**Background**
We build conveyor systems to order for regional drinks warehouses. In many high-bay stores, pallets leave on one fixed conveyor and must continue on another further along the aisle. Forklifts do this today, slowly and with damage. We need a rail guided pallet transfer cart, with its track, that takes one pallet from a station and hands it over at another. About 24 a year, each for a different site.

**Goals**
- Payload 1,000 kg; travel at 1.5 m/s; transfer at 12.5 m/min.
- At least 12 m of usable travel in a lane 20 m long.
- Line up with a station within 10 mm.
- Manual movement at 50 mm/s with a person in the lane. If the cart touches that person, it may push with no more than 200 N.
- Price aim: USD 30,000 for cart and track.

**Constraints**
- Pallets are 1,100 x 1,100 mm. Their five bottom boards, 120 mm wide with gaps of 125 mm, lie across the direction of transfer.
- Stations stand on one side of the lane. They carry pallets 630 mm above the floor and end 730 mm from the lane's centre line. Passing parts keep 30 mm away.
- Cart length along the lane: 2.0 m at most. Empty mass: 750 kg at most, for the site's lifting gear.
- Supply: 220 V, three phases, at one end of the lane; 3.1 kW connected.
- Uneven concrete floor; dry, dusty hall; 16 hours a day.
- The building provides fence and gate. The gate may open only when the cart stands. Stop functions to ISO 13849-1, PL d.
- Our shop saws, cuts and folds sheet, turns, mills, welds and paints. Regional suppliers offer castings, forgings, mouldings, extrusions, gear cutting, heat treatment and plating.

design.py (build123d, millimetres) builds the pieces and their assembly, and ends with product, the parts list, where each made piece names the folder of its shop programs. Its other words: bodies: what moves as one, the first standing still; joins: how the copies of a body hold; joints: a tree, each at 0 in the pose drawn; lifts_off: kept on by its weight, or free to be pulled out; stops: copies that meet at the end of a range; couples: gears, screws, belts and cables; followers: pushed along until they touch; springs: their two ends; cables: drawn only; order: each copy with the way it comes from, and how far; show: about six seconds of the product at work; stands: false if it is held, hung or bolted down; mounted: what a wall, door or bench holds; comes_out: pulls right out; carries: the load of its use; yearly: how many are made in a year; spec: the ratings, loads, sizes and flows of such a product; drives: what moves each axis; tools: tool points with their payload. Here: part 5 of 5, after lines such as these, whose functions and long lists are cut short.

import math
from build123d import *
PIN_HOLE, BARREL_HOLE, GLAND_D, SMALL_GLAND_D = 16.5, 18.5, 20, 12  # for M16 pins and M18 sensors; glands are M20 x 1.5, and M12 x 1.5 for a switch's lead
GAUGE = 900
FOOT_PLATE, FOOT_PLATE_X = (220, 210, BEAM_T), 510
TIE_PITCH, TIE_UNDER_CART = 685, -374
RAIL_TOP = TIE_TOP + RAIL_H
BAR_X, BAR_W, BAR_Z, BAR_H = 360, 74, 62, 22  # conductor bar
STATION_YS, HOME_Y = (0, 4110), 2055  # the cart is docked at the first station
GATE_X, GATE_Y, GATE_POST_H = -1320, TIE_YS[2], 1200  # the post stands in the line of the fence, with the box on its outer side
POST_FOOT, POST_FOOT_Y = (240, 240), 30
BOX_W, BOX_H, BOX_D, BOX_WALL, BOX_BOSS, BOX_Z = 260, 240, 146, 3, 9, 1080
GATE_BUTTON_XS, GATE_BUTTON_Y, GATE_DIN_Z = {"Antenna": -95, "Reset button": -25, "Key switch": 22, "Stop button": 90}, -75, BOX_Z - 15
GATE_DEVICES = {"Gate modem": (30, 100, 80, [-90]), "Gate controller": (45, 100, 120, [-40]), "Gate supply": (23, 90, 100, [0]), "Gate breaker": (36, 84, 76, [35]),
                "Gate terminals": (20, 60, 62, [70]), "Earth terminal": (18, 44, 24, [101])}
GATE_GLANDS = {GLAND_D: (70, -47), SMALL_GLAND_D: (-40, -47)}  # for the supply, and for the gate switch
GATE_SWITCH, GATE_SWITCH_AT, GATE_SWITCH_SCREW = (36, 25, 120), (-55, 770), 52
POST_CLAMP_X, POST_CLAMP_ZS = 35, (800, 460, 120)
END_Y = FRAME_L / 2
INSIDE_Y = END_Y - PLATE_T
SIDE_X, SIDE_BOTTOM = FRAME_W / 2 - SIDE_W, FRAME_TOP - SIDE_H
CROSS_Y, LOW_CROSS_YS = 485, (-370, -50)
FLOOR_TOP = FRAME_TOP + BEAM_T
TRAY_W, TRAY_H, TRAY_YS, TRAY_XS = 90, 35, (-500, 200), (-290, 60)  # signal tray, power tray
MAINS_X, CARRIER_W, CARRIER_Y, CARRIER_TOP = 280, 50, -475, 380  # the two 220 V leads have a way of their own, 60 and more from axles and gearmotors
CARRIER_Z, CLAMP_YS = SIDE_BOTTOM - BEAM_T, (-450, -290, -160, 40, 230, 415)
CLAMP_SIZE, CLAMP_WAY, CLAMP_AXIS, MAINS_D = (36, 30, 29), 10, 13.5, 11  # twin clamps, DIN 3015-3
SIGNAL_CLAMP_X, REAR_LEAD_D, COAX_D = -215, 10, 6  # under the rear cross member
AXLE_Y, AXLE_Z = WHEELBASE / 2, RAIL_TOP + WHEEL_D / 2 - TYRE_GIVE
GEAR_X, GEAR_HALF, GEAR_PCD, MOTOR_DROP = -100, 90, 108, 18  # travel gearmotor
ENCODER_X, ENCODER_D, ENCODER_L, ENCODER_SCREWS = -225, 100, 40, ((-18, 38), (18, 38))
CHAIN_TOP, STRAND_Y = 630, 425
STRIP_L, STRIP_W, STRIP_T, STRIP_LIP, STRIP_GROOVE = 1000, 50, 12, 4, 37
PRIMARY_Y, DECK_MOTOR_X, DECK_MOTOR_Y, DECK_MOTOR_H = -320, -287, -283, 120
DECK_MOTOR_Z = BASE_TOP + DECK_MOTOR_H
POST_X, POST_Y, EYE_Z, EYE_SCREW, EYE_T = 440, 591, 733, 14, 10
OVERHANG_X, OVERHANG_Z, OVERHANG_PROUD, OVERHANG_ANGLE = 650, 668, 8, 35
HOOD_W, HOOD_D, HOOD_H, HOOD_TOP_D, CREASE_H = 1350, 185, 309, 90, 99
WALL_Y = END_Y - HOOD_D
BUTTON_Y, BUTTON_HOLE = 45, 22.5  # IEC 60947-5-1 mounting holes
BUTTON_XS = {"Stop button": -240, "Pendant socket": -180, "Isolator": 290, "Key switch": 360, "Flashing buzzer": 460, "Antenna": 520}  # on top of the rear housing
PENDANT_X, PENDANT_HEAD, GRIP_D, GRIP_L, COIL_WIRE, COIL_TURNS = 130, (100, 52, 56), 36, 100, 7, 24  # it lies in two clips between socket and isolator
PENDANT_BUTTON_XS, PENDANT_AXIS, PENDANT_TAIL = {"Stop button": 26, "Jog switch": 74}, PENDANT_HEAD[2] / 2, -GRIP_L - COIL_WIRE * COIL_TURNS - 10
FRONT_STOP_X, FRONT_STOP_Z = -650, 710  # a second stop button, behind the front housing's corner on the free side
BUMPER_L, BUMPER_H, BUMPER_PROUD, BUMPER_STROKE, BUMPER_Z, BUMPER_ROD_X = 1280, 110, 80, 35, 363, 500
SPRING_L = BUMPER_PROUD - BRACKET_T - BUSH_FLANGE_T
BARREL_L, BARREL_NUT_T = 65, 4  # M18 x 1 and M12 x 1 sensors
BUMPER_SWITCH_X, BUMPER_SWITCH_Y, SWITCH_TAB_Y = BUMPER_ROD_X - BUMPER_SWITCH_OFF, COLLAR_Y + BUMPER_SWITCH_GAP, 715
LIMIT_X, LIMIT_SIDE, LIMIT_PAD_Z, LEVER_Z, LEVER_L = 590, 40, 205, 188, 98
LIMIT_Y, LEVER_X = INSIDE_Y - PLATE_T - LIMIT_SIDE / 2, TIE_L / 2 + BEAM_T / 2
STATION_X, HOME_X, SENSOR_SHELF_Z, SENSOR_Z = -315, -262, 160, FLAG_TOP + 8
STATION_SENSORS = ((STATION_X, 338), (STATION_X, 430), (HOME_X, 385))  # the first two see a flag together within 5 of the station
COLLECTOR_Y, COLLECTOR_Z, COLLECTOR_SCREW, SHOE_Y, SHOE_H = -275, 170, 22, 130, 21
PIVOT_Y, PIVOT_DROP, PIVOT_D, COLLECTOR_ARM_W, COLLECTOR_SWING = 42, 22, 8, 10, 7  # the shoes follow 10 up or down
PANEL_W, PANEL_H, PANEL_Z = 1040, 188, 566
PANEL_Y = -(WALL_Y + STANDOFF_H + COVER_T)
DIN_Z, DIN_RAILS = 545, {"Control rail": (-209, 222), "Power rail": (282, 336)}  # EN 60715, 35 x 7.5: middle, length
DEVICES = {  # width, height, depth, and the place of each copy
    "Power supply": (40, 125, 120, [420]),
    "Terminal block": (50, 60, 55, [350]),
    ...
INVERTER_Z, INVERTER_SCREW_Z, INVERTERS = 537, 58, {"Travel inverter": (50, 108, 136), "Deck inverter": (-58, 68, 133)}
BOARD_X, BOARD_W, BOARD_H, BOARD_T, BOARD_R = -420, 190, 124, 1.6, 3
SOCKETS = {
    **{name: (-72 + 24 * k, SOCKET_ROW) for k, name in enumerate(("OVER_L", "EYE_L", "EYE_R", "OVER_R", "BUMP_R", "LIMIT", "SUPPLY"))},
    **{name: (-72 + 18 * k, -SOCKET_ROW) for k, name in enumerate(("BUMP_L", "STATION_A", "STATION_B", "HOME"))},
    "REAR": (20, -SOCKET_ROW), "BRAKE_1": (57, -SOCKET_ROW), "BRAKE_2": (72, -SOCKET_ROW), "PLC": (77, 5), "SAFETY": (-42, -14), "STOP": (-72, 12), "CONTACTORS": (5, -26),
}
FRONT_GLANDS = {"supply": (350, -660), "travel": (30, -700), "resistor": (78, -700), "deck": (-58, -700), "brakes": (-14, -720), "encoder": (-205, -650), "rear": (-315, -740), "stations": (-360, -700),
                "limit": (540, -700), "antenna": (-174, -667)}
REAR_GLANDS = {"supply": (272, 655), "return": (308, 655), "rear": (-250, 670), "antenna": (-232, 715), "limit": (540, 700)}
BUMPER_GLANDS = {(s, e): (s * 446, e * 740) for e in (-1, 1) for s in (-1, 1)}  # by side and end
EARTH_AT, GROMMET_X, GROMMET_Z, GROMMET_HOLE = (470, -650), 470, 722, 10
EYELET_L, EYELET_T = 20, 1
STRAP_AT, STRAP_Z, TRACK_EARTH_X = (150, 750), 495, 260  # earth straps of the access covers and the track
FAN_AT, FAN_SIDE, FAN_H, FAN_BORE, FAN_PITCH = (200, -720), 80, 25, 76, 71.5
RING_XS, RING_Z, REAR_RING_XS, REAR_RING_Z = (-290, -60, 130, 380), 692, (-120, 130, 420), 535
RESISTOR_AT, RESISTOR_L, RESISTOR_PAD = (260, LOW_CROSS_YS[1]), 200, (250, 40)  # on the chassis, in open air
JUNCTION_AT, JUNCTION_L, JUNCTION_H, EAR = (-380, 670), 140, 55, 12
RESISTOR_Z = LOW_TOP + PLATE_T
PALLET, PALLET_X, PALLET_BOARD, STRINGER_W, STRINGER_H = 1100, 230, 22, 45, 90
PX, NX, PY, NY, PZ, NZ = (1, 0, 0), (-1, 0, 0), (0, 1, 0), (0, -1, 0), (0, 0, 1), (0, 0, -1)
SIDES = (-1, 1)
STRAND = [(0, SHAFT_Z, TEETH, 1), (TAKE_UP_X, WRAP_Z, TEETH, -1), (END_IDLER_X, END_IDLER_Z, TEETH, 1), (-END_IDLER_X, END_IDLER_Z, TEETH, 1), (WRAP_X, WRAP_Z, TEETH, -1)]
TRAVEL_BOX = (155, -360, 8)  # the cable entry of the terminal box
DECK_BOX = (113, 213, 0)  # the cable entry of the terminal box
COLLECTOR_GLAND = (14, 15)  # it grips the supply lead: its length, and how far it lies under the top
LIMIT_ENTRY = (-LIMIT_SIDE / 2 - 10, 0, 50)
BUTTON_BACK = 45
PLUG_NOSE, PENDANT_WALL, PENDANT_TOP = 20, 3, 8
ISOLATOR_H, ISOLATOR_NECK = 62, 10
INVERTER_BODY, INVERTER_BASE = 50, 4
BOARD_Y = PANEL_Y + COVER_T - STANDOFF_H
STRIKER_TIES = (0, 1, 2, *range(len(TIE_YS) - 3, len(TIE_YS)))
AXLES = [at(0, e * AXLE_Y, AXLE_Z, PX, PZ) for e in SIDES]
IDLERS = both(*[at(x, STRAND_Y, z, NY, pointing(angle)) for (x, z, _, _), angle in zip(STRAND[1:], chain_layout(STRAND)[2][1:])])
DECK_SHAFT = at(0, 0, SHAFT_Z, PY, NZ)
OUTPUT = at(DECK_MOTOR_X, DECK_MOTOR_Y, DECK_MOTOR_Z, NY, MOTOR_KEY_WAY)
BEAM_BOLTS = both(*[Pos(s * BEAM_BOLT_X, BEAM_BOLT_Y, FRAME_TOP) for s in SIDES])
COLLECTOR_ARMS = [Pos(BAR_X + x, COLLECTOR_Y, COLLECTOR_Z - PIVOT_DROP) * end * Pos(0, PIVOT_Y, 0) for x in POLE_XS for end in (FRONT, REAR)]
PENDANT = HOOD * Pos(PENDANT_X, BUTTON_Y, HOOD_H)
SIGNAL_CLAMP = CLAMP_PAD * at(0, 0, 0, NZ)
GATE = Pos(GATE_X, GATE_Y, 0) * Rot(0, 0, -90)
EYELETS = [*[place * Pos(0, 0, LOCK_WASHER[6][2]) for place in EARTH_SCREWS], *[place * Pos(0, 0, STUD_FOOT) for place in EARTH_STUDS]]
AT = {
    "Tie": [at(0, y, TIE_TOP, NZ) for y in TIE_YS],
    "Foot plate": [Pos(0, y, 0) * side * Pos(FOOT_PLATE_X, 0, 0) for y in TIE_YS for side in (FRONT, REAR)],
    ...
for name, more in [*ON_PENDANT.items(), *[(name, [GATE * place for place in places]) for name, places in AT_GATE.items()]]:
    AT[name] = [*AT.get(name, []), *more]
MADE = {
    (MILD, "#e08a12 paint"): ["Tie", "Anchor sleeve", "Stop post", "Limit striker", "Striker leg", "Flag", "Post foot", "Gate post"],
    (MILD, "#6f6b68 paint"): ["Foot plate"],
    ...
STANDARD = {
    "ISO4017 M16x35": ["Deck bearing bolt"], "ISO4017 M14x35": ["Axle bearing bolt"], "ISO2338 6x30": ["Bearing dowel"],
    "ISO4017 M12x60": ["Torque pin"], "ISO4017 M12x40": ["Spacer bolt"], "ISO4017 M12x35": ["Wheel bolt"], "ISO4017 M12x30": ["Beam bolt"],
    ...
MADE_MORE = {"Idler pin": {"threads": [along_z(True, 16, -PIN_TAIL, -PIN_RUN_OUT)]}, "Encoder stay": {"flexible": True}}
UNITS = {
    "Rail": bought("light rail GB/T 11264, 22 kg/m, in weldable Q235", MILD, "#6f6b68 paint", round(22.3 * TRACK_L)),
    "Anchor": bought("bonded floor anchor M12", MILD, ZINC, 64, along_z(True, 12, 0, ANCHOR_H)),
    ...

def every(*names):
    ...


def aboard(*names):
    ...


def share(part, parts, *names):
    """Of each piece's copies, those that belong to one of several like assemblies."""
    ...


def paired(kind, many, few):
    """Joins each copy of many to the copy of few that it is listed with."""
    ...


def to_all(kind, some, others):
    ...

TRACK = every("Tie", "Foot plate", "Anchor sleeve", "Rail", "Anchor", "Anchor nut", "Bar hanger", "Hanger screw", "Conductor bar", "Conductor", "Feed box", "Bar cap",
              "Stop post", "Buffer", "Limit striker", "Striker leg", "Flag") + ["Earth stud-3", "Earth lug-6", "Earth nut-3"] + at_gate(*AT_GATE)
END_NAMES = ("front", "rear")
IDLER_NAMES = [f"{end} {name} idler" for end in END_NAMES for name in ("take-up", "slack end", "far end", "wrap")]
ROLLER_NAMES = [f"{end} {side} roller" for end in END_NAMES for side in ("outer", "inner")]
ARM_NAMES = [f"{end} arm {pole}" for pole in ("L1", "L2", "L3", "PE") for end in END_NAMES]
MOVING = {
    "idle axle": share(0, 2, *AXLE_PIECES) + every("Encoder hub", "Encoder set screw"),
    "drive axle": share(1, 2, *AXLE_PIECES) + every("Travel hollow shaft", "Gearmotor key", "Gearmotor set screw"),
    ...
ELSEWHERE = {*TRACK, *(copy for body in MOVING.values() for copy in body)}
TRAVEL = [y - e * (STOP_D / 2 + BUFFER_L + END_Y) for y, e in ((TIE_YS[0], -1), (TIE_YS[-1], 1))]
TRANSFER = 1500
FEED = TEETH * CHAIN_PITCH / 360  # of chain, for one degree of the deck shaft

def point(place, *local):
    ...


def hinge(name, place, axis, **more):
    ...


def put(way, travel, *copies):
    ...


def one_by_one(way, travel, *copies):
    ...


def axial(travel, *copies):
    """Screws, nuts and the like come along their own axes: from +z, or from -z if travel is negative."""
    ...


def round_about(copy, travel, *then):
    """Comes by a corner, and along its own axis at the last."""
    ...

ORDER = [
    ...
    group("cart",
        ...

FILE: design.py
          put(PZ, 280, *every("Bearing pad")), put(PY, 20, "Guide hanger-1"), put(NY, 20, "Guide hanger-2"), put(NZ, 40, *every("Guide block", "Jack pad", "Cable tray", "Limit pad")),
          put(NZ, 120, *every("Mains carrier", "Clamp pad")),
          put(PZ, 80, *every("Torque lug", "Motor base", "Resistor pad")), put(PY, 20, "Collector hanger-1"), put(NY, 20, "Sensor hanger-1"), put(PZ, 30, *every("Front floor", "Rear floor")),
          put(NZ, 40, *every("Stay pad", "Switch tab")), *axial(-70, *every("Bumper switch")), *axial(25, *every("Switch nut")[::2]),
          *[round_about(nut, 48, (0, 0, -200)) for nut in every("Switch nut")[1::2]], *axial(-110, *every("Bumper bush")), *axial(15, *aboard("Gland", "Small gland")),
          put(NY, 50, "Bumper apron-1"), put(PY, 50, "Bumper apron-2"), *axial(15, *every("Apron screw")),
          put(NY, 200, "@front bumper"), put(PY, 200, "@rear bumper"), *axial(30, *every("Bumper collar", "Collar screw")),
          # The bearings still slide on the axles: they are bolted and pinned to the pads first, then the wheels are pushed against their spacers and locked, the caps are shimmed, and the set screws come last
          put(NZ, 320, "@front axle"), put(NZ, 320, "@rear axle"), *[round_about(copy, 60, (0, 0, -200)) for copy in every("Bearing lock washer", "Axle bearing bolt")],
          *[round_about(dowel, 75, (0, 0, -250)) for dowel in every("Bearing dowel")], *axial(45, *every("Locking screw")),
          *axial(20, *every("Wheel shim")), *[round_about(cap, 20, (0, 0, -250)) for cap in every("Wheel cap")],
          *axial(40, *every("Wheel lock washer", "Wheel bolt")), *axial(15, *every("Axle set screw", "Stay screw")),
          *axial(65, "Torque pin-1"), *axial(25, "Torque washer-1", "Torque nut-1"),
          *axial(40, *aboard("Mains clamp", "Signal clamp", "Clamp bolt")), put(NY, 15, *every("Edge guard")[::2]), put(PY, 15, *every("Edge guard")[1::2]),
          {"put": every("Cable tie"), "in_place": "tied"},
          *[put(NZ, 60, stud, roller) for stud, roller in zip(every("Roller stud"), every("Guide roller"))], *axial(30, *every("Roller nut")),
          put(NZ, 40, *every("Collector", "Collector arm", "Collector shoe")), *axial(20, *every("Collector screw")),
          *[put(NZ, 100, switch, lever) for switch, lever in zip(every("Limit switch"), every("Limit lever"))], *axial(50, *every("Limit screw")),
          put(PZ, 50, *every("Station sensor")), *axial(50, *every("Station nut")),
          put(PZ, 250, "@deck drive"), *axial(40, *every("Motor bolt", "Motor washer", "Motor nut")),
          put(PZ, 250, "@deck"), *axial(35, *every("Beam bolt")), *[round_about(nut, 30, (math.copysign(100, place.position.X), 0, 0)) for nut, place in zip(every("Beam nut"), BEAM_BOLTS)],
          {"put": ["Primary chain-1"], "in_place": "opened"},
          put(PZ, 300, "Chain guard-1"), *axial(15, *every("Guard screw")),
          put(PZ, 70, *every("Braking resistor", "Junction box", "Fan", "Outlet filter")),
          *axial(35, *aboard("Box screw", "Fan screw", "Outlet screw", "Earth lock washer"), *every("Earth lug")[:3], *every("Earth screw")),
          put(PZ, 330, "@front housing"), put(PZ, 330, "@rear housing"), *axial(20, *every("Housing lock washer", "Housing bolt")),
          {"put": ["@front guide"], "path": [[0, 0, 15], [10, 0, 0], [0, 0, 205]]}, put(PZ, 220, "@rear guide"), *axial(25, *every("Guide screw")),
          put(NX, 90, "Side cover-1"), put(PX, 90, "Side cover-2"), *axial(15, *every("Side screw")),
          {"put": ["@panel"], "path": [[0, -5, 0], [0, 0, 6], [0, -200, 0]]}, *axial(12, *every("Plate screw")),
          put(PZ, 50, *every("Deck plate")), *axial(15, *every("Deck screw")),
          put(PZ, 320, "@front cover"), put(PZ, 320, "@rear cover"), *axial(15, *every("Cover screw")), put(PZ, 70, "@pendant")),
    put(PZ, 300, "@cart"),
    put(PZ, 200, *every("Pallet deck", "Pallet stringer")), *one_by_one(PZ, 150, *every("Carton layer")),
]


# Wiring

def cable(d, finish, *corners, on="cart"):
    """Straight runs between the corners, which are rounded to a little over three diameters."""
    spots = [Vector(p) for p in corners]
    ways = [(b - a).normalized() for a, b in zip(spots, spots[1:])]
    through = [(spots[0], ways[0])]
    for corner, arrives, leaves in zip(spots[1:], ways, ways[1:]):
        back = 3.3 * d * math.tan(math.radians(arrives.get_angle(leaves)) / 2)
        through += [(corner - arrives * back, arrives), (corner + leaves * back, leaves)]
    through.append((spots[-1], ways[-1]))
    return {"d": d, "finish": finish, "through": [[on, [round(v, 1) for v in spot], [round(v, 3) for v in way]] for spot, way in through]}


POWER, SIGNAL, CONTROL, EARTH = "black rubber", "#8a8d90 rubber", "blue rubber", "green rubber"
DROP_Z, MAINS_DROP_Z, TRAY_Z, TRAY_MOUTH = 335, 370, SIDE_BOTTOM - TRAY_H + 9, TRAY_YS[0] - 35


def terminal(name, end, across=0, out=38, copy=0):
    """A point on the top (end = 1) or bottom (-1) of a device, so far out from the mounting plate."""
    if name in INVERTERS:
        return (INVERTERS[name][0] + across, PANEL_Y - out, INVERTER_Z + end * INVERTER_BODY)
    _, h, _, xs = DEVICES[name]
    return (xs[copy] + across, PANEL_Y - out, DIN_Z + end * h / 2)


def jumper(d, finish, z, a, b):
    return cable(d, finish, a, (*a[:2], z), (*b[:2], z), b)


def socket(name, y, z):
    """The last corners of a cable that comes along at y and z, and plugs into the board."""
    u, v = SOCKETS[name]
    return [(BOARD_X + u, y, z), (BOARD_X + u, y, PANEL_Z + v), (BOARD_X + u, BOARD_Y - BOARD_T, PANEL_Z + v)]


def lane(k):
    """y and z of one of the cables that run through the front rings."""
    return (-WALL_Y - 52 - 8 * (k % 4), RING_Z - 10 + 9 * (k // 4))


def down(gland, z, x, shift=(0, 0)):
    """From height z in the cabinet through a gland to the mouth of a tray."""
    gx, gy = (a + b for a, b in zip(FRONT_GLANDS[gland], shift))
    return [(gx, gy, z), (gx, gy, DROP_Z), (x, TRAY_MOUTH, TRAY_Z)]


def through_clamp(x, side, gland):
    """From the rear end of the signal tray through one way of the clamp under the cross member, and up through a gland of the rear housing."""
    way, _, z = point(SIGNAL_CLAMP, side * CLAMP_WAY, 0, CLAMP_AXIS)
    return [(x, TRAY_YS[1] + 40, TRAY_Z), (way, CROSS_Y - 60, z), (way, CROSS_Y + 25, z), (*REAR_GLANDS[gland], DROP_Z)]


def along_carrier(side, y, gland):
    """From y through one way of the mains clamps, then over the rear axle and through a gland to the isolator."""
    x, z = MAINS_X + side * CLAMP_WAY, CARRIER_Z - CLAMP_AXIS
    return [(x, y, z), (x, CROSS_Y, z), (*REAR_GLANDS[gland], MAINS_DROP_Z), (*REAR_GLANDS[gland], ISOLATOR_FOOT)]


def on_post(d, finish, *corners):
    """A cable whose corners are given from the foot of the gate post."""
    return cable(d, finish, *[point(GATE, *corner) for corner in corners], on="track")


def gate_terminal(name, end, across=0, out=38):
    _, h, _, (x,) = GATE_DEVICES[name]
    return (x + across, -BOX_BOSS - out, GATE_DIN_Z + end * h / 2)


def gate_jumper(d, finish, z, a, b):
    return on_post(d, finish, a, (*a[:2], z), (*b[:2], z), b)


def gate_button(name):
    return (GATE_BUTTON_XS[name], GATE_BUTTON_Y, BOX_Z + BOX_H / 2 - BUTTON_BACK)


def bumper_lead(side, end, z, *rest):
    """From the tail of a bumper switch, round inside the end plate and up through its gland to height z."""
    x, y = BUMPER_GLANDS[side, end]
    switch_x, tail, turn = side * BUMPER_SWITCH_X, end * (BUMPER_SWITCH_Y + BARREL_L), end * (INSIDE_Y - 8)
    return cable(4, SIGNAL, (switch_x, tail, BUMPER_Z), (switch_x, turn, BUMPER_Z), (x, turn, BUMPER_Z), (x, y, BUMPER_Z), (x, y, z), *rest)


def overhang_lead(k, *rest):
    return cable(4, SIGNAL, *[point(AT["Overhang eye"][k], 0, 0, BARREL_L + away) for away in (0, 25)], *rest)


def limit_cable(e, gland, *rest):
    x, y, z = LIMIT_X + LIMIT_ENTRY[0], e * LIMIT_Y, LEVER_Z + LIMIT_ENTRY[2]
    return cable(6, SIGNAL, (x, y, z), (gland[0], y, z), (*gland, z + 70), *rest)


def to_junction(k, join_x, *start):
    """From the last corner of start along the rear rings, which it joins at join_x, and down into the junction box."""
    x, y, z = JUNCTION_AT[0] + 55 - 14 * k, JUNCTION_AT[1] - 34 + 9 * k, REAR_RING_Z
    return [*start, (join_x, y, z), (x, y, z), (x, y, FLOOR_TOP + JUNCTION_H)]


def eyelet(k, away=0):
    """Where a wire leaves a ring terminal, or so far beyond."""
    return point(EYELETS[k], -EYELET_L - away, 0, 3)


BUTTON_TAIL, EYE_Y = FLOOR_TOP + HOOD_H - BUTTON_BACK, EYE_T / 2 - POST_Y
INVERTER_FOOT, JUNCTION_TOP, SUPPLY_X = INVERTER_Z - INVERTER_BODY, FLOOR_TOP + JUNCTION_H, terminal("Power supply", 1)[0]
TRAVEL_ENTRY = (GEAR_X + TRAVEL_BOX[0], AXLE_Y + TRAVEL_BOX[1], TRAY_Z)
DECK_ENTRY = (DECK_MOTOR_X + DECK_BOX[0], DECK_MOTOR_Y + DECK_BOX[1], DECK_MOTOR_Z)
RESISTOR_END, ISOLATOR_FOOT = RESISTOR_AT[0] - RESISTOR_L / 2, FLOOR_TOP + HOOD_H - ISOLATOR_H
BUTTON_ROW = WALL_Y + BUTTON_Y
COLLECTOR_EXIT = (BAR_X - BAR_W / 2 - COLLECTOR_GLAND[0], COLLECTOR_Y, COLLECTOR_Z - COLLECTOR_GLAND[1])
ENCODER_EXIT, SAFETY_FOOT = AXLE_Z + ENCODER_D / 2 + 13, terminal("Safety controller", -1)[2]
POST_LEAD, FEED_SIDE = (POST_CLAMP_X + CLAMP_WAY, -CLAMP_AXIS), point(GATE.inverse() * AT["Feed box"][0], 43, -66, 10)
DUCT_X, DUCT_Y, DUCT_Z = TIE_PITCH / 2, FOOT_PLATE_X + FOOT_PLATE[0] / 2 + 40 - GATE_X, MAINS_D / 2  # from the gate post: under the rails between two ties, then along their ends
CABLES = [
    cable(MAINS_D, POWER, COLLECTOR_EXIT, (MAINS_X - CLAMP_WAY, *COLLECTOR_EXIT[1:]), *along_carrier(-1, COLLECTOR_Y + 70, "supply")),
    cable(MAINS_D, POWER, terminal("Terminal block", -1), (*FRONT_GLANDS["supply"], MAINS_DROP_Z), *along_carrier(1, CARRIER_Y - 20, "return")),
    jumper(7, POWER, 625, terminal("Terminal block", 1), terminal("Breaker", 1, 12)),
    jumper(7, POWER, 470, terminal("Breaker", -1, -8), terminal("Contactor", -1, 7)),
    jumper(7, POWER, 620, terminal("Contactor", 1, -5), terminal("Contactor", 1, 7, copy=1)),
    jumper(7, POWER, 452, terminal("Contactor", -1, 7, copy=1), terminal("Travel inverter", -1, 42)),
    jumper(6, POWER, 448, terminal("Contactor", -1, -8, 20, 1), terminal("Deck inverter", -1, 18, 20)),
    jumper(5, POWER, 452, terminal("Breaker", -1, 15, 55), terminal("Power supply", -1, 0, 55)),
    cable(4, EARTH, terminal("Terminal block", -1, 18, 20), (368, PANEL_Y - 20, 468), eyelet(0, 50), eyelet(0)),
    *[cable(4, EARTH, eyelet(1 + k), eyelet(1 + k, STRAP_AT[0] + 100), eyelet(3 + k, 100), eyelet(3 + k)) for k in range(2)],
    cable(4, EARTH, eyelet(5), eyelet(5, 110), point(AT["Feed box"][0], -43, -30, 10), on="track"),
    cable(4, CONTROL, (FAN_AT[0] + FAN_SIDE / 2, FAN_AT[1], FLOOR_TOP + 12), (SUPPLY_X, FAN_AT[1], FLOOR_TOP + 12), terminal("Power supply", -1, 0, PANEL_Y - FAN_AT[1])),
    cable(12, POWER, *down("travel", INVERTER_FOOT, TRAVEL_ENTRY[0]), TRAVEL_ENTRY),
    cable(10, POWER, *down("deck", INVERTER_FOOT, 31), (31, -230, TRAY_Z), (31, -200, 380), (DECK_ENTRY[0], -170, DECK_MOTOR_Z), DECK_ENTRY),
    cable(8, POWER, *down("resistor", INVERTER_FOOT, 66, (-1.5, -1.5)), (66, -230, TRAY_Z), (66, -200, RESISTOR_Z + 20), (66, RESISTOR_AT[1], RESISTOR_Z + 20), (RESISTOR_END, RESISTOR_AT[1], RESISTOR_Z + 20)),
    cable(4, SIGNAL, terminal("Safety controller", -1, 15, 58), (*terminal("Safety controller", -1, 15, 58)[:2], 455), (50, PANEL_Y - 58, 455), *down("resistor", 455, 73, (3, 3)),
          (73, -245, TRAY_Z), (73, -210, RESISTOR_Z + 45), (73, RESISTOR_AT[1], RESISTOR_Z + 45), (RESISTOR_END, RESISTOR_AT[1], RESISTOR_Z + 45)),
    cable(5, CONTROL, terminal("Contactor", 1, -14, 76, 1), (*terminal("Contactor", 1, -14, 76, 1)[:2], 652), *socket("CONTACTORS", PANEL_Y - 76, 652)),
    jumper(4, CONTROL, 480, terminal("Contactor", -1, -15, 70), terminal("Contactor", -1, 15, 70, 1)),
    cable(5, CONTROL, *socket("BRAKE_1", FRONT_GLANDS["brakes"][1] - 2, 466)[::-1], *down("brakes", 466, 45, (2.5, -2)), (45, *TRAVEL_ENTRY[1:])),
    cable(5, CONTROL, *socket("BRAKE_2", FRONT_GLANDS["brakes"][1] + 2, 472)[::-1], *down("brakes", 472, 39, (-2.5, 2)), (39, -205, TRAY_Z), (39, -175, 380),
          (DECK_ENTRY[0] + 18, -140, DECK_MOTOR_Z), (DECK_ENTRY[0] + 18, *DECK_ENTRY[1:])),
    cable(6, CONTROL, terminal("Power supply", 1, 0, PANEL_Y - lane(0)[0]), (SUPPLY_X, *lane(0)), *socket("SUPPLY", *lane(0))),
    cable(6, SIGNAL, terminal("PLC", 1, -36, 50), (*terminal("PLC", 1, -36, 50)[:2], 640), *socket("PLC", PANEL_Y - 50, 640)),
    cable(8, SIGNAL, terminal("Safety controller", 1, -20, 85), (*terminal("Safety controller", 1, -20, 85)[:2], 630), *socket("SAFETY", PANEL_Y - 85, 630)),
    jumper(4, CONTROL, 612, terminal("Safety controller", 1, 24, 100), terminal("Deck inverter", 1, 0, 100)),
    jumper(4, CONTROL, 622, terminal("Safety controller", 1, 8, 94), terminal("Travel inverter", 1, 0, 94)),
    jumper(4, CONTROL, 640, terminal("Safety controller", 1, 4, 62), terminal("Contactor", 1, 0, 62)),
    jumper(4, CONTROL, 628, terminal("Safety controller", 1, 14, 70), terminal("Contactor", 1, 0, 70, 1)),
    jumper(5, SIGNAL, 625, terminal("PLC", 1, 45, 25), terminal("Deck inverter", 1, -15, 25)),
    jumper(4, SIGNAL, 620, terminal("PLC", 1, 30, 45), terminal("Safety controller", 1, -12, 45)),
    jumper(5, SIGNAL, 615, terminal("Deck inverter", 1, 15, 25), terminal("Travel inverter", 1, -30, 25)),
    jumper(5, SIGNAL, 470, terminal("PLC", -1, 35, 55), terminal("Radio modem", -1, -8, 55)),
    jumper(4, SIGNAL, 475, terminal("Radio modem", -1, 8, 62), terminal("Safety controller", -1, -5, 62)),
    cable(COAX_D, POWER, *down("antenna", terminal("Radio modem", -1)[2], -259), *through_clamp(-259, 1, "antenna"), (*REAR_GLANDS["antenna"], 455),
          (400, REAR_GLANDS["antenna"][1], 455), (BUTTON_XS["Antenna"], BUTTON_ROW, 455), (BUTTON_XS["Antenna"], BUTTON_ROW, BUTTON_TAIL)),
    *[cable(5, SIGNAL, (x + shift, y, ENCODER_EXIT), *[(x + shift + across, y, z) for across, z in rest]) for x, y in [FRONT_GLANDS["encoder"]]
      for shift, rest in ((-3, [(0, terminal("PLC", -1)[2])]), (3, [(0, 456), (50, 456), (50, SAFETY_FOOT)]))],
    *[cable(5, SIGNAL, *socket(name, FRONT_GLANDS["stations"][1] + shift[1], 460 + 6 * k)[::-1], *down("stations", 460 + 6 * k, lane_x, shift),
            (lane_x, TRAY_YS[1] + 40, TRAY_Z), (x, y, TRAY_Z), (x, y, SENSOR_Z + BARREL_L))
      for k, (name, (x, y), lane_x, shift) in enumerate(zip(("STATION_A", "STATION_B", "HOME"), STATION_SENSORS, (-320, -296, -282), ((-3, -2), (0, 3.4), (3, -2))))],
    cable(REAR_LEAD_D, SIGNAL, *socket("REAR", FRONT_GLANDS["rear"][1], 0)[:0:-1], *down("rear", PANEL_Z + SOCKETS["REAR"][1], -270), *through_clamp(-270, -1, "rear"),
          (*REAR_GLANDS["rear"], 470), (JUNCTION_AT[0] + JUNCTION_L / 2, REAR_GLANDS["rear"][1], 470)),
    bumper_lead(-1, -1, 485, *socket("BUMP_L", BUMPER_GLANDS[-1, -1][1], 485)),
    cable(5, CONTROL, (FRONT_STOP_X, -WALL_Y - BUTTON_BACK, FRONT_STOP_Z), (FRONT_STOP_X, -680, FRONT_STOP_Z), (FRONT_STOP_X, -680, PANEL_Z + SOCKETS["STOP"][1]), *socket("STOP", -680, 0)[1:]),
    bumper_lead(1, -1, 455, (BUMPER_ROD_X, -690, 520), (BUMPER_ROD_X, *lane(2)), *socket("BUMP_R", *lane(2))),
    limit_cable(-1, FRONT_GLANDS["limit"], (*FRONT_GLANDS["limit"], 520), (515, *lane(1)), *socket("LIMIT", *lane(1))),
    overhang_lead(1, (480, *lane(7)), *socket("OVER_R", *lane(7))),
    overhang_lead(0, *socket("OVER_L", -677, OVERHANG_Z)),
    cable(4, SIGNAL, (POST_X + 10, EYE_Y, GROMMET_Z), (GROMMET_X, EYE_Y, GROMMET_Z), (GROMMET_X, lane(8)[0], GROMMET_Z), (420, *lane(8)), *socket("EYE_R", *lane(8))),
    cable(4, SIGNAL, (-POST_X - 10, EYE_Y, GROMMET_Z), (-GROMMET_X, EYE_Y, GROMMET_Z), (-GROMMET_X, -660, GROMMET_Z), *socket("EYE_L", -660, 670)),
    *[cable(d, CONTROL, *to_junction(k, BUTTON_XS[name], (BUTTON_XS[name], BUTTON_ROW, BUTTON_TAIL)))
      for k, (d, name) in enumerate(((5, "Key switch"), (5, "Flashing buzzer"), (5, "Stop button"), (COIL_WIRE, "Pendant socket")))],

    cable(COIL_WIRE, POWER, point(AT["Pendant socket"][0], PLUG_NOSE, 0, PENDANT_AXIS), point(PENDANT, PENDANT_TAIL, 0, PENDANT_AXIS)),
    cable(3, CONTROL, *[point(PENDANT, x, 0, PENDANT_AXIS) for x in (PENDANT_BUTTON_XS["Stop button"] - 10, PENDANT_WALL)]),
    cable(3, CONTROL, *[point(PENDANT, x, y, PENDANT_AXIS) for x, y in ((PENDANT_BUTTON_XS["Jog switch"] - 9, 5), (45, 15), (PENDANT_WALL, 15))]),
    limit_cable(1, REAR_GLANDS["limit"], *to_junction(4, 470, (*REAR_GLANDS["limit"], REAR_RING_Z), (500, REAR_GLANDS["limit"][1], REAR_RING_Z))),
    bumper_lead(1, 1, REAR_RING_Z, *to_junction(5, BUMPER_GLANDS[1, 1][0])),
    bumper_lead(-1, 1, 520, *[(JUNCTION_AT[0] - 50, JUNCTION_AT[1] + 20, z) for z in (520, JUNCTION_TOP)]),
    # From the feed box to the gate post the lead lies in a duct of the building; here it lies on the floor
    on_post(MAINS_D, POWER, gate_terminal("Gate terminals", -1), (*GATE_GLANDS[GLAND_D], 910), (*POST_LEAD, 845), (*POST_LEAD, 16), (POST_FOOT[0] / 2 + 20, POST_LEAD[1], 16),
            (DUCT_X, POST_LEAD[1], DUCT_Z), *[(x, y, DUCT_Z) for x, y in ((DUCT_X, DUCT_Y), (FEED_SIDE[0], DUCT_Y), (FEED_SIDE[0], DUCT_Y - 90))], (FEED_SIDE[0], FEED_SIDE[1] + 60, FEED_SIDE[2]), FEED_SIDE),
    on_post(5, SIGNAL, gate_terminal("Gate controller", -1), (*GATE_GLANDS[SMALL_GLAND_D], 910), *[(GATE_SWITCH_AT[0], -GATE_SWITCH[1] / 2, GATE_SWITCH_AT[1] + GATE_SWITCH[2] / 2 + up) for up in (25, 0)]),
    gate_jumper(4, EARTH, GATE_DIN_Z + 55, gate_terminal("Gate terminals", 1, 3, 7), gate_terminal("Earth terminal", 1, 0, 7)),
    gate_jumper(4, POWER, GATE_DIN_Z + 62, gate_terminal("Gate terminals", 1), gate_terminal("Gate breaker", 1)),
    gate_jumper(4, POWER, GATE_DIN_Z - 65, gate_terminal("Gate breaker", -1), gate_terminal("Gate supply", -1)),
    gate_jumper(4, CONTROL, GATE_DIN_Z + 68, gate_terminal("Gate supply", 1, 5, 35), gate_terminal("Gate controller", 1, 14, 35)),
    gate_jumper(4, CONTROL, GATE_DIN_Z + 68, gate_terminal("Gate supply", 1, 0, 18), gate_terminal("Gate modem", 1, 0, 18)),
    gate_jumper(4, SIGNAL, GATE_DIN_Z - 68, gate_terminal("Gate modem", -1, 0, 55), gate_terminal("Gate controller", -1, -12, 55)),
    on_post(COAX_D, POWER, gate_button("Antenna"), gate_terminal("Gate modem", 1, -5, 60)),
    *[gate_jumper(4, CONTROL, GATE_DIN_Z + 70, gate_button(name), gate_terminal("Gate controller", 1, across, out))
      for name, across, out in (("Reset button", -14, 60), ("Key switch", 0, 82), ("Stop button", 14, 100))],
]

HAND_OVER = STRIP_L / 2 - PALLET_X  # the middle of the pallet has come to the end of the wear strips

product = {
    "name": "Rail guided pallet transfer cart",
    "yearly": 24,
    "pieces": {
        **{name: {"folder": name.lower().replace(" ", "_"), "material": material, "finish": finish, **MADE_MORE.get(name, {})}
           for (material, finish), names in MADE.items() for name in names},
        **{name: {"bought": size} for size, names in STANDARD.items() for name in names},
        **UNITS,
    },
    "bodies": {"track": TRACK, "cart": [copy for copy in every(*AT) if copy not in ELSEWHERE], **MOVING},
    "joins": [
        # Track: fillet welds; the hangers are clips, and feed box and end cap are pushed on
        *to_all("weld", every("Rail"), every("Tie")), *paired("weld", "Foot plate", "Tie"), *paired("weld", "Anchor sleeve", "Tie"),
        *paired("weld", "Stop post", every("Rail") * 2), *paired("weld", "Striker leg", [f"Tie-{k + 1}" for k in STRIKER_TIES]), *paired("weld", "Striker leg", "Limit striker"),
        *to_all("clamp", every("Bar hanger"), ["Conductor bar-1"]), *to_all("press", every("Feed box", "Bar cap"), ["Conductor bar-1"]),
        ["Gate post-1", "Post foot-1", "weld"],
        # Chassis: MIG, in a jig
        *to_all("weld", every("Cross member", "End plate", "Front floor", "Rear floor"), every("Side member")),
        *paired("weld", every("Front floor", "Rear floor"), "End plate"), *paired("weld", "Bearing pad", "End plate"), *paired("weld", "Bearing pad", every("Cross member")[:2]),
        *paired("weld", "Guide hanger", every("Cross member")[:2]), *paired("weld", "Guide block", "Guide hanger"), *paired("weld", "Limit pad", "End plate"),
        *paired("weld", "Jack pad", every("End plate") * 2), *to_all("weld", every("Torque lug", "Sensor hanger"), ["Cross member-2"]),
        *to_all("weld", every("Motor base", "Cable tray"), every("Cross member")[2:]), ["Collector hanger-1", "Cross member-3", "weld"],
        ["Resistor pad-1", "Cross member-4", "weld"], ["Stay pad-1", "Front floor-1", "weld"], *paired("weld", "Switch tab", every("Front floor", "Rear floor")),
        *to_all("weld", ["Mains carrier-1"], every("Cross member")[1:]), ["Clamp pad-1", "Cross member-2", "weld"],
        *paired("weld", "Beam doubler", "Chain beam"), *paired("weld", "Deck bearing pad", "Chain beam"),
        *paired("weld", "Take up lug", "Chain beam"), *paired("weld", "Guide bracket", "Chain beam"), *paired("weld", "Pallet guide", "Guide shelf"), *paired("weld", "Sensor post", "Guide shelf"),
        # Housings: unbroken corner seams, ground flush; gaskets and stop washers are stuck on after painting
        *paired("weld", "Housing cheek", every("Front wall", "Rear wall")), *paired("weld", "Housing cheek", "Housing front"), *paired("weld", "Housing front", every("Front wall", "Rear wall")),
        *paired("weld", "Eye boss", "Front wall"), *paired("weld", "Cover tongue", "Access cover"), ["Number plate-1", "Access cover-1", "glue"], *paired("glue", "Cover gasket", "Housing front"), *paired("glue", "Stop washer", "Housing front"),
        # Weld studs, self-clinching parts and press fits
        *paired("weld", "Earth stud", every("Access cover") + ["Tie-1"]),
        *paired("press", "Cover nut", "Housing front"), *paired("press", "Bearing dowel", "Bearing pad"),
        *paired("press", "Plate standoff", "Front wall"), *paired("press", "Clip nut", "Rear wall"), *to_all("press", every("Board standoff", "Plate nut"), ["Mounting plate-1"]),
        *paired("press", "Tyre band", "Wheel"), *paired("press", "Bumper bush", "End plate"), *paired("press", "Torque bush", "Torque arm"),
        *paired("press", "Idler outer ring", "Idler sprocket"),
        # The screws of a locking assembly draw its slit rings onto each other: one shuts on the axle, and the other opens in the wheel
        *paired("clamp", "Locking sleeve", "Axle"), *paired("clamp", "Locking ring", "Wheel"),
        # Circlips spring into their grooves, and the devices clip on their rails
        *paired("clamp", "Bore circlip", "Idler sprocket"), *paired("clamp", "Pin circlip", "Idler pin"),
        *to_all("clamp", every("Power supply", "Terminal block", "Breaker", "Contactor"), ["Power rail-1"]), *to_all("clamp", every("Safety controller", "Radio modem", "PLC"), ["Control rail-1"]),
        *to_all("clamp", every(*GATE_DEVICES), ["Control rail-2"]), *paired("clamp", "Pendant clip", "Pendant"), *paired("clamp", "Edge guard", "Cable tray"), *paired("tie", "Cable tie", "Cable tray"),
        *paired("glue", every("Cable ring")[:4], "Front wall"), *paired("glue", every("Cable ring")[4:], "Rear wall"),
        *paired("rests", "Carton layer", ["Pallet deck-1", *every("Carton layer")[:-1]]),
    ],
    "joints": [
        {"name": "travel", "type": "slide", "on": "track", "moves": "cart", "at": [-GAUGE / 2, 0, RAIL_TOP], "axis": list(PY), "range": TRAVEL, "lifts_off": True},
        # The pallet is no slide of the cart: it lies on the chains, which take it along by friction, with 25 of play to each guide
        {"name": "transfer", "type": "slide", "on": "cart", "moves": "pallet", "at": [PALLET_X, 0, CHAIN_TOP], "axis": list(PX), "range": [-TRANSFER - PALLET_X, TRANSFER - PALLET_X], "lifts_off": True, "comes_out": True},
        hinge("idle axle", AXLES[0], PX), hinge("drive axle", AXLES[1], PX),
        *[hinge(name, place, PZ) for name, place in zip(ROLLER_NAMES, AT["Guide roller"])],
        hinge("deck shaft", DECK_SHAFT, PY), hinge("deck motor", OUTPUT, PY),
        *[hinge(name, place, PY) for name, place in zip(IDLER_NAMES, IDLERS)],
        *[{"name": f"{end} bumper", "type": "slide", "on": "cart", "moves": f"{end} bumper", "at": [0, e * END_Y, BUMPER_Z], "axis": [0, -e, 0], "range": [0, BUMPER_STROKE]}
          for e, end in zip(SIDES, END_NAMES)],
        *[hinge(f"{end} limit", place, (-e, 0, 0), range=[0, 75]) for e, end, place in zip(SIDES, END_NAMES, AT["Limit lever"])],
        *[hinge(name, place, (SIDES[k % 2], 0, 0), range=[-COLLECTOR_SWING, COLLECTOR_SWING]) for k, (name, place) in enumerate(zip(ARM_NAMES, COLLECTOR_ARMS))],
    ],
    "stops": [
        *[{"joint": "travel", "at": TRAVEL[k], "between": [f"End plate-{k + 1}", f"Buffer-{2 * k + 1}"]} for k in range(2)],
        *[{"joint": f"{end} bumper", "at": where, "between": pair} for k, end in enumerate(END_NAMES)
          for where, pair in ((0, [f"Bumper collar-{2 * k + 1}", f"Bumper bush-{2 * k + 1}"]), (BUMPER_STROKE, share(k, 2, "Bumper", "End plate")))],
    ],
    "couples": [
        {"follows": "drive axle", "drive": "travel", "between": ["Tyre-3", "Rail-1"], "friction": True},
        {"follows": "idle axle", "drive": "travel", "between": ["Tyre-1", "Rail-1"], "friction": True},
        {"follows": "deck motor", "drive": "deck shaft", "between": ["Motor sprocket-1", "Drive sprocket-3"], "belt": "Primary chain-1"},
        *[{"follows": name, "drive": "deck shaft", "between": [f"Idler sprocket-{k + 1}", f"Drive sprocket-{k // 4 + 1}"], "belt": f"Conveyor chain-{k // 4 + 1}", "crossed": STRAND[k % 4 + 1][3] < 0}
          for k, name in enumerate(IDLER_NAMES)],
    ],
    "followers": [
        # The spring that turns a lever back lies inside its switch
        *[{"joint": f"{end} limit", "between": share(k, 2, "Limit lever", "Limit striker"), "toward": -1} for k, end in enumerate(END_NAMES)],
        # A spring in the hub of each collector arm presses its shoe on the conductor with 10 N
        *[{"joint": name, "between": [f"Collector shoe-{k + 1}", f"Conductor-{k // 2 + 1}"], "toward": -1} for k, name in enumerate(ARM_NAMES)],
    ],
    "springs": [{"copy": f"Bumper spring-{k + 1}", "from": ["cart", point(place, 0, 0, SPRING_L)], "to": [f"{END_NAMES[k // 2]} bumper", point(place)]} for k, place in enumerate(AT["Bumper spring"])],
    "drives": [
        # 2.2 kW through 12:1 gives 135 N m at the axle, and the inverter half as much again
        {"joint": "travel", "by": ["Travel gearmotor-1", "Travel hollow shaft-1"], "rated": 1350, "peak": 2000, "speed": 1500, "brake": True},
        # 0.75 kW through 40:1 and 18:21 gives 175 N m at 37.5 rpm: 3300 N at 12.5 m/min on the chains
        {"joint": "deck shaft", "by": ["Deck gearmotor-1", "Deck output shaft-1"], "rated": 175, "peak": 260, "speed": 225, "brake": True},
    ],
    "tools": [{"on": "Conveyor chain-1", "at": [0, 0, CHAIN_TOP], "payload_kg": 1000}],
    # Rails:
    #   220 V, 3 phases, 20 A: conductor bar, collector, 4 x 4 mm2 in screwed clamps, lockable isolator on the rear housing, terminal block, breaker, two contactors in series, both inverters
    #   earth: fourth pole, terminal block, its own screw in the floor; a strap to each cover, serrated washers under the housings, a core to each motor, a wire from the feed box to the track
    #   24 V, 5 A: power supply, behind the breaker; fuse F1, 2 A, for PLC, modem, safety controller and sensors; the fan hangs on the supply itself
    #   24 V for the brakes: F2, 3.15 A, socket CONTACTORS, the fourth poles of both contactors in series, and back; either contactor alone applies both brakes
    #   gate box: 220 V and earth from the feed box, terminals, an earthed rail, its own 2 A breaker, 24 V 1 A for its controller, its modem and the gate switch
    # Loads:
    #   travel motor 8.7 A (13 A peak): travel inverter, 4 x 2.5 mm2; braking resistor: travel inverter, 3 x 1.5 mm2
    #   deck motor 3.5 A (5.3 A peak): deck inverter, 4 x 1.5 mm2
    #   brakes 1.5 A and 1 A: transistors Q3 and Q4 on the board, sockets BRAKE_1 and BRAKE_2, 2 x 0.75 mm2 each; the PLC switches them in normal work, and reads both back
    #   encoder: one lead to the PLC for the position, and one with sin/cos to the safety controller for speed and direction
    #   inverters and modem: serial ports of the PLC; antenna: coaxial lead to the modem
    #   position eyes, overhang eyes, station and home sensors: their sockets on the board, then the PLC's inputs; the encoder keeps its count unpowered, and the flags check it
    #   the cart's stop buttons, bumper switches and final limits, two channels each: their sockets, or the junction box and socket REAR, then socket SAFETY and the safety controller
    #   safety controller: a lead to each contactor's coil, and a two-channel lead to the safe torque off of each inverter; every stop opens all four
    #   the contactors' mirror contacts, in their coil leads, and the resistor's thermal switch: inputs of the safety controller, which stays off after a weld or while the resistor is hot
    #   safety controller to PLC: net SAFE, and a serial lead that gives the mode, the jog order and which stop has tripped; the PLC then drops its move order, and a reset alone starts nothing
    #   automatic: gate switch, key switch and stop button (two channels each) and the only reset button go to the gate controller, outside the fence; its safe telegram reaches the safety controller
    #     through both modems, and only after a reset with the gate locked and the key on; 0.1 s without it is a stop. The cart stands within 2 s, and the gate unlocks 3 s after the telegram ends
    #     the PLC travels only with both overhang eyes clear, and proves them at each transfer
    #   manual: the cart's key switch and the pendant's enabling switch, jog switch and stop button, two channels each on the test outputs: junction box, sockets REAR and SAFETY, safety controller only
    #     the contactors close only while the enabling switch is held in the middle, and the travel inverter has torque only while the jog switch is held too; the deck stays off
    #     over 60 mm/s, a move against or without the jog switch, or 1 s of jog without counts is a stop; a tripped limit or bumper is muted only for the jog away from it
    #     a stop in manual is cleared by taking the enabling switch anew; of the two key switches only one can hold the key, though each is drawn with it
    #   flashing buzzer: an output of the PLC, through socket REAR
    # A cable is drawn as one lead to the device that it serves, without its plug and its single cores
    "cables": CABLES,
    "order": ORDER,
    "show": [
        {"move": {"transfer": -PALLET_X, "deck shaft": -PALLET_X / FEED}, "seconds": 1.2},
        {"move": {"travel": STATION_YS[1]}, "seconds": 3.6},
        {"move": {"transfer": HAND_OVER, "deck shaft": HAND_OVER / FEED}, "seconds": 2.4},
    ],
    "carries": [{"on": every("Conveyor chain"), "newtons": 9810}],
    "stands": False,
    "mounted": every("Anchor"),
    "spec": {"grams": 1680000, "volts": 220, "watts": 3100},
}
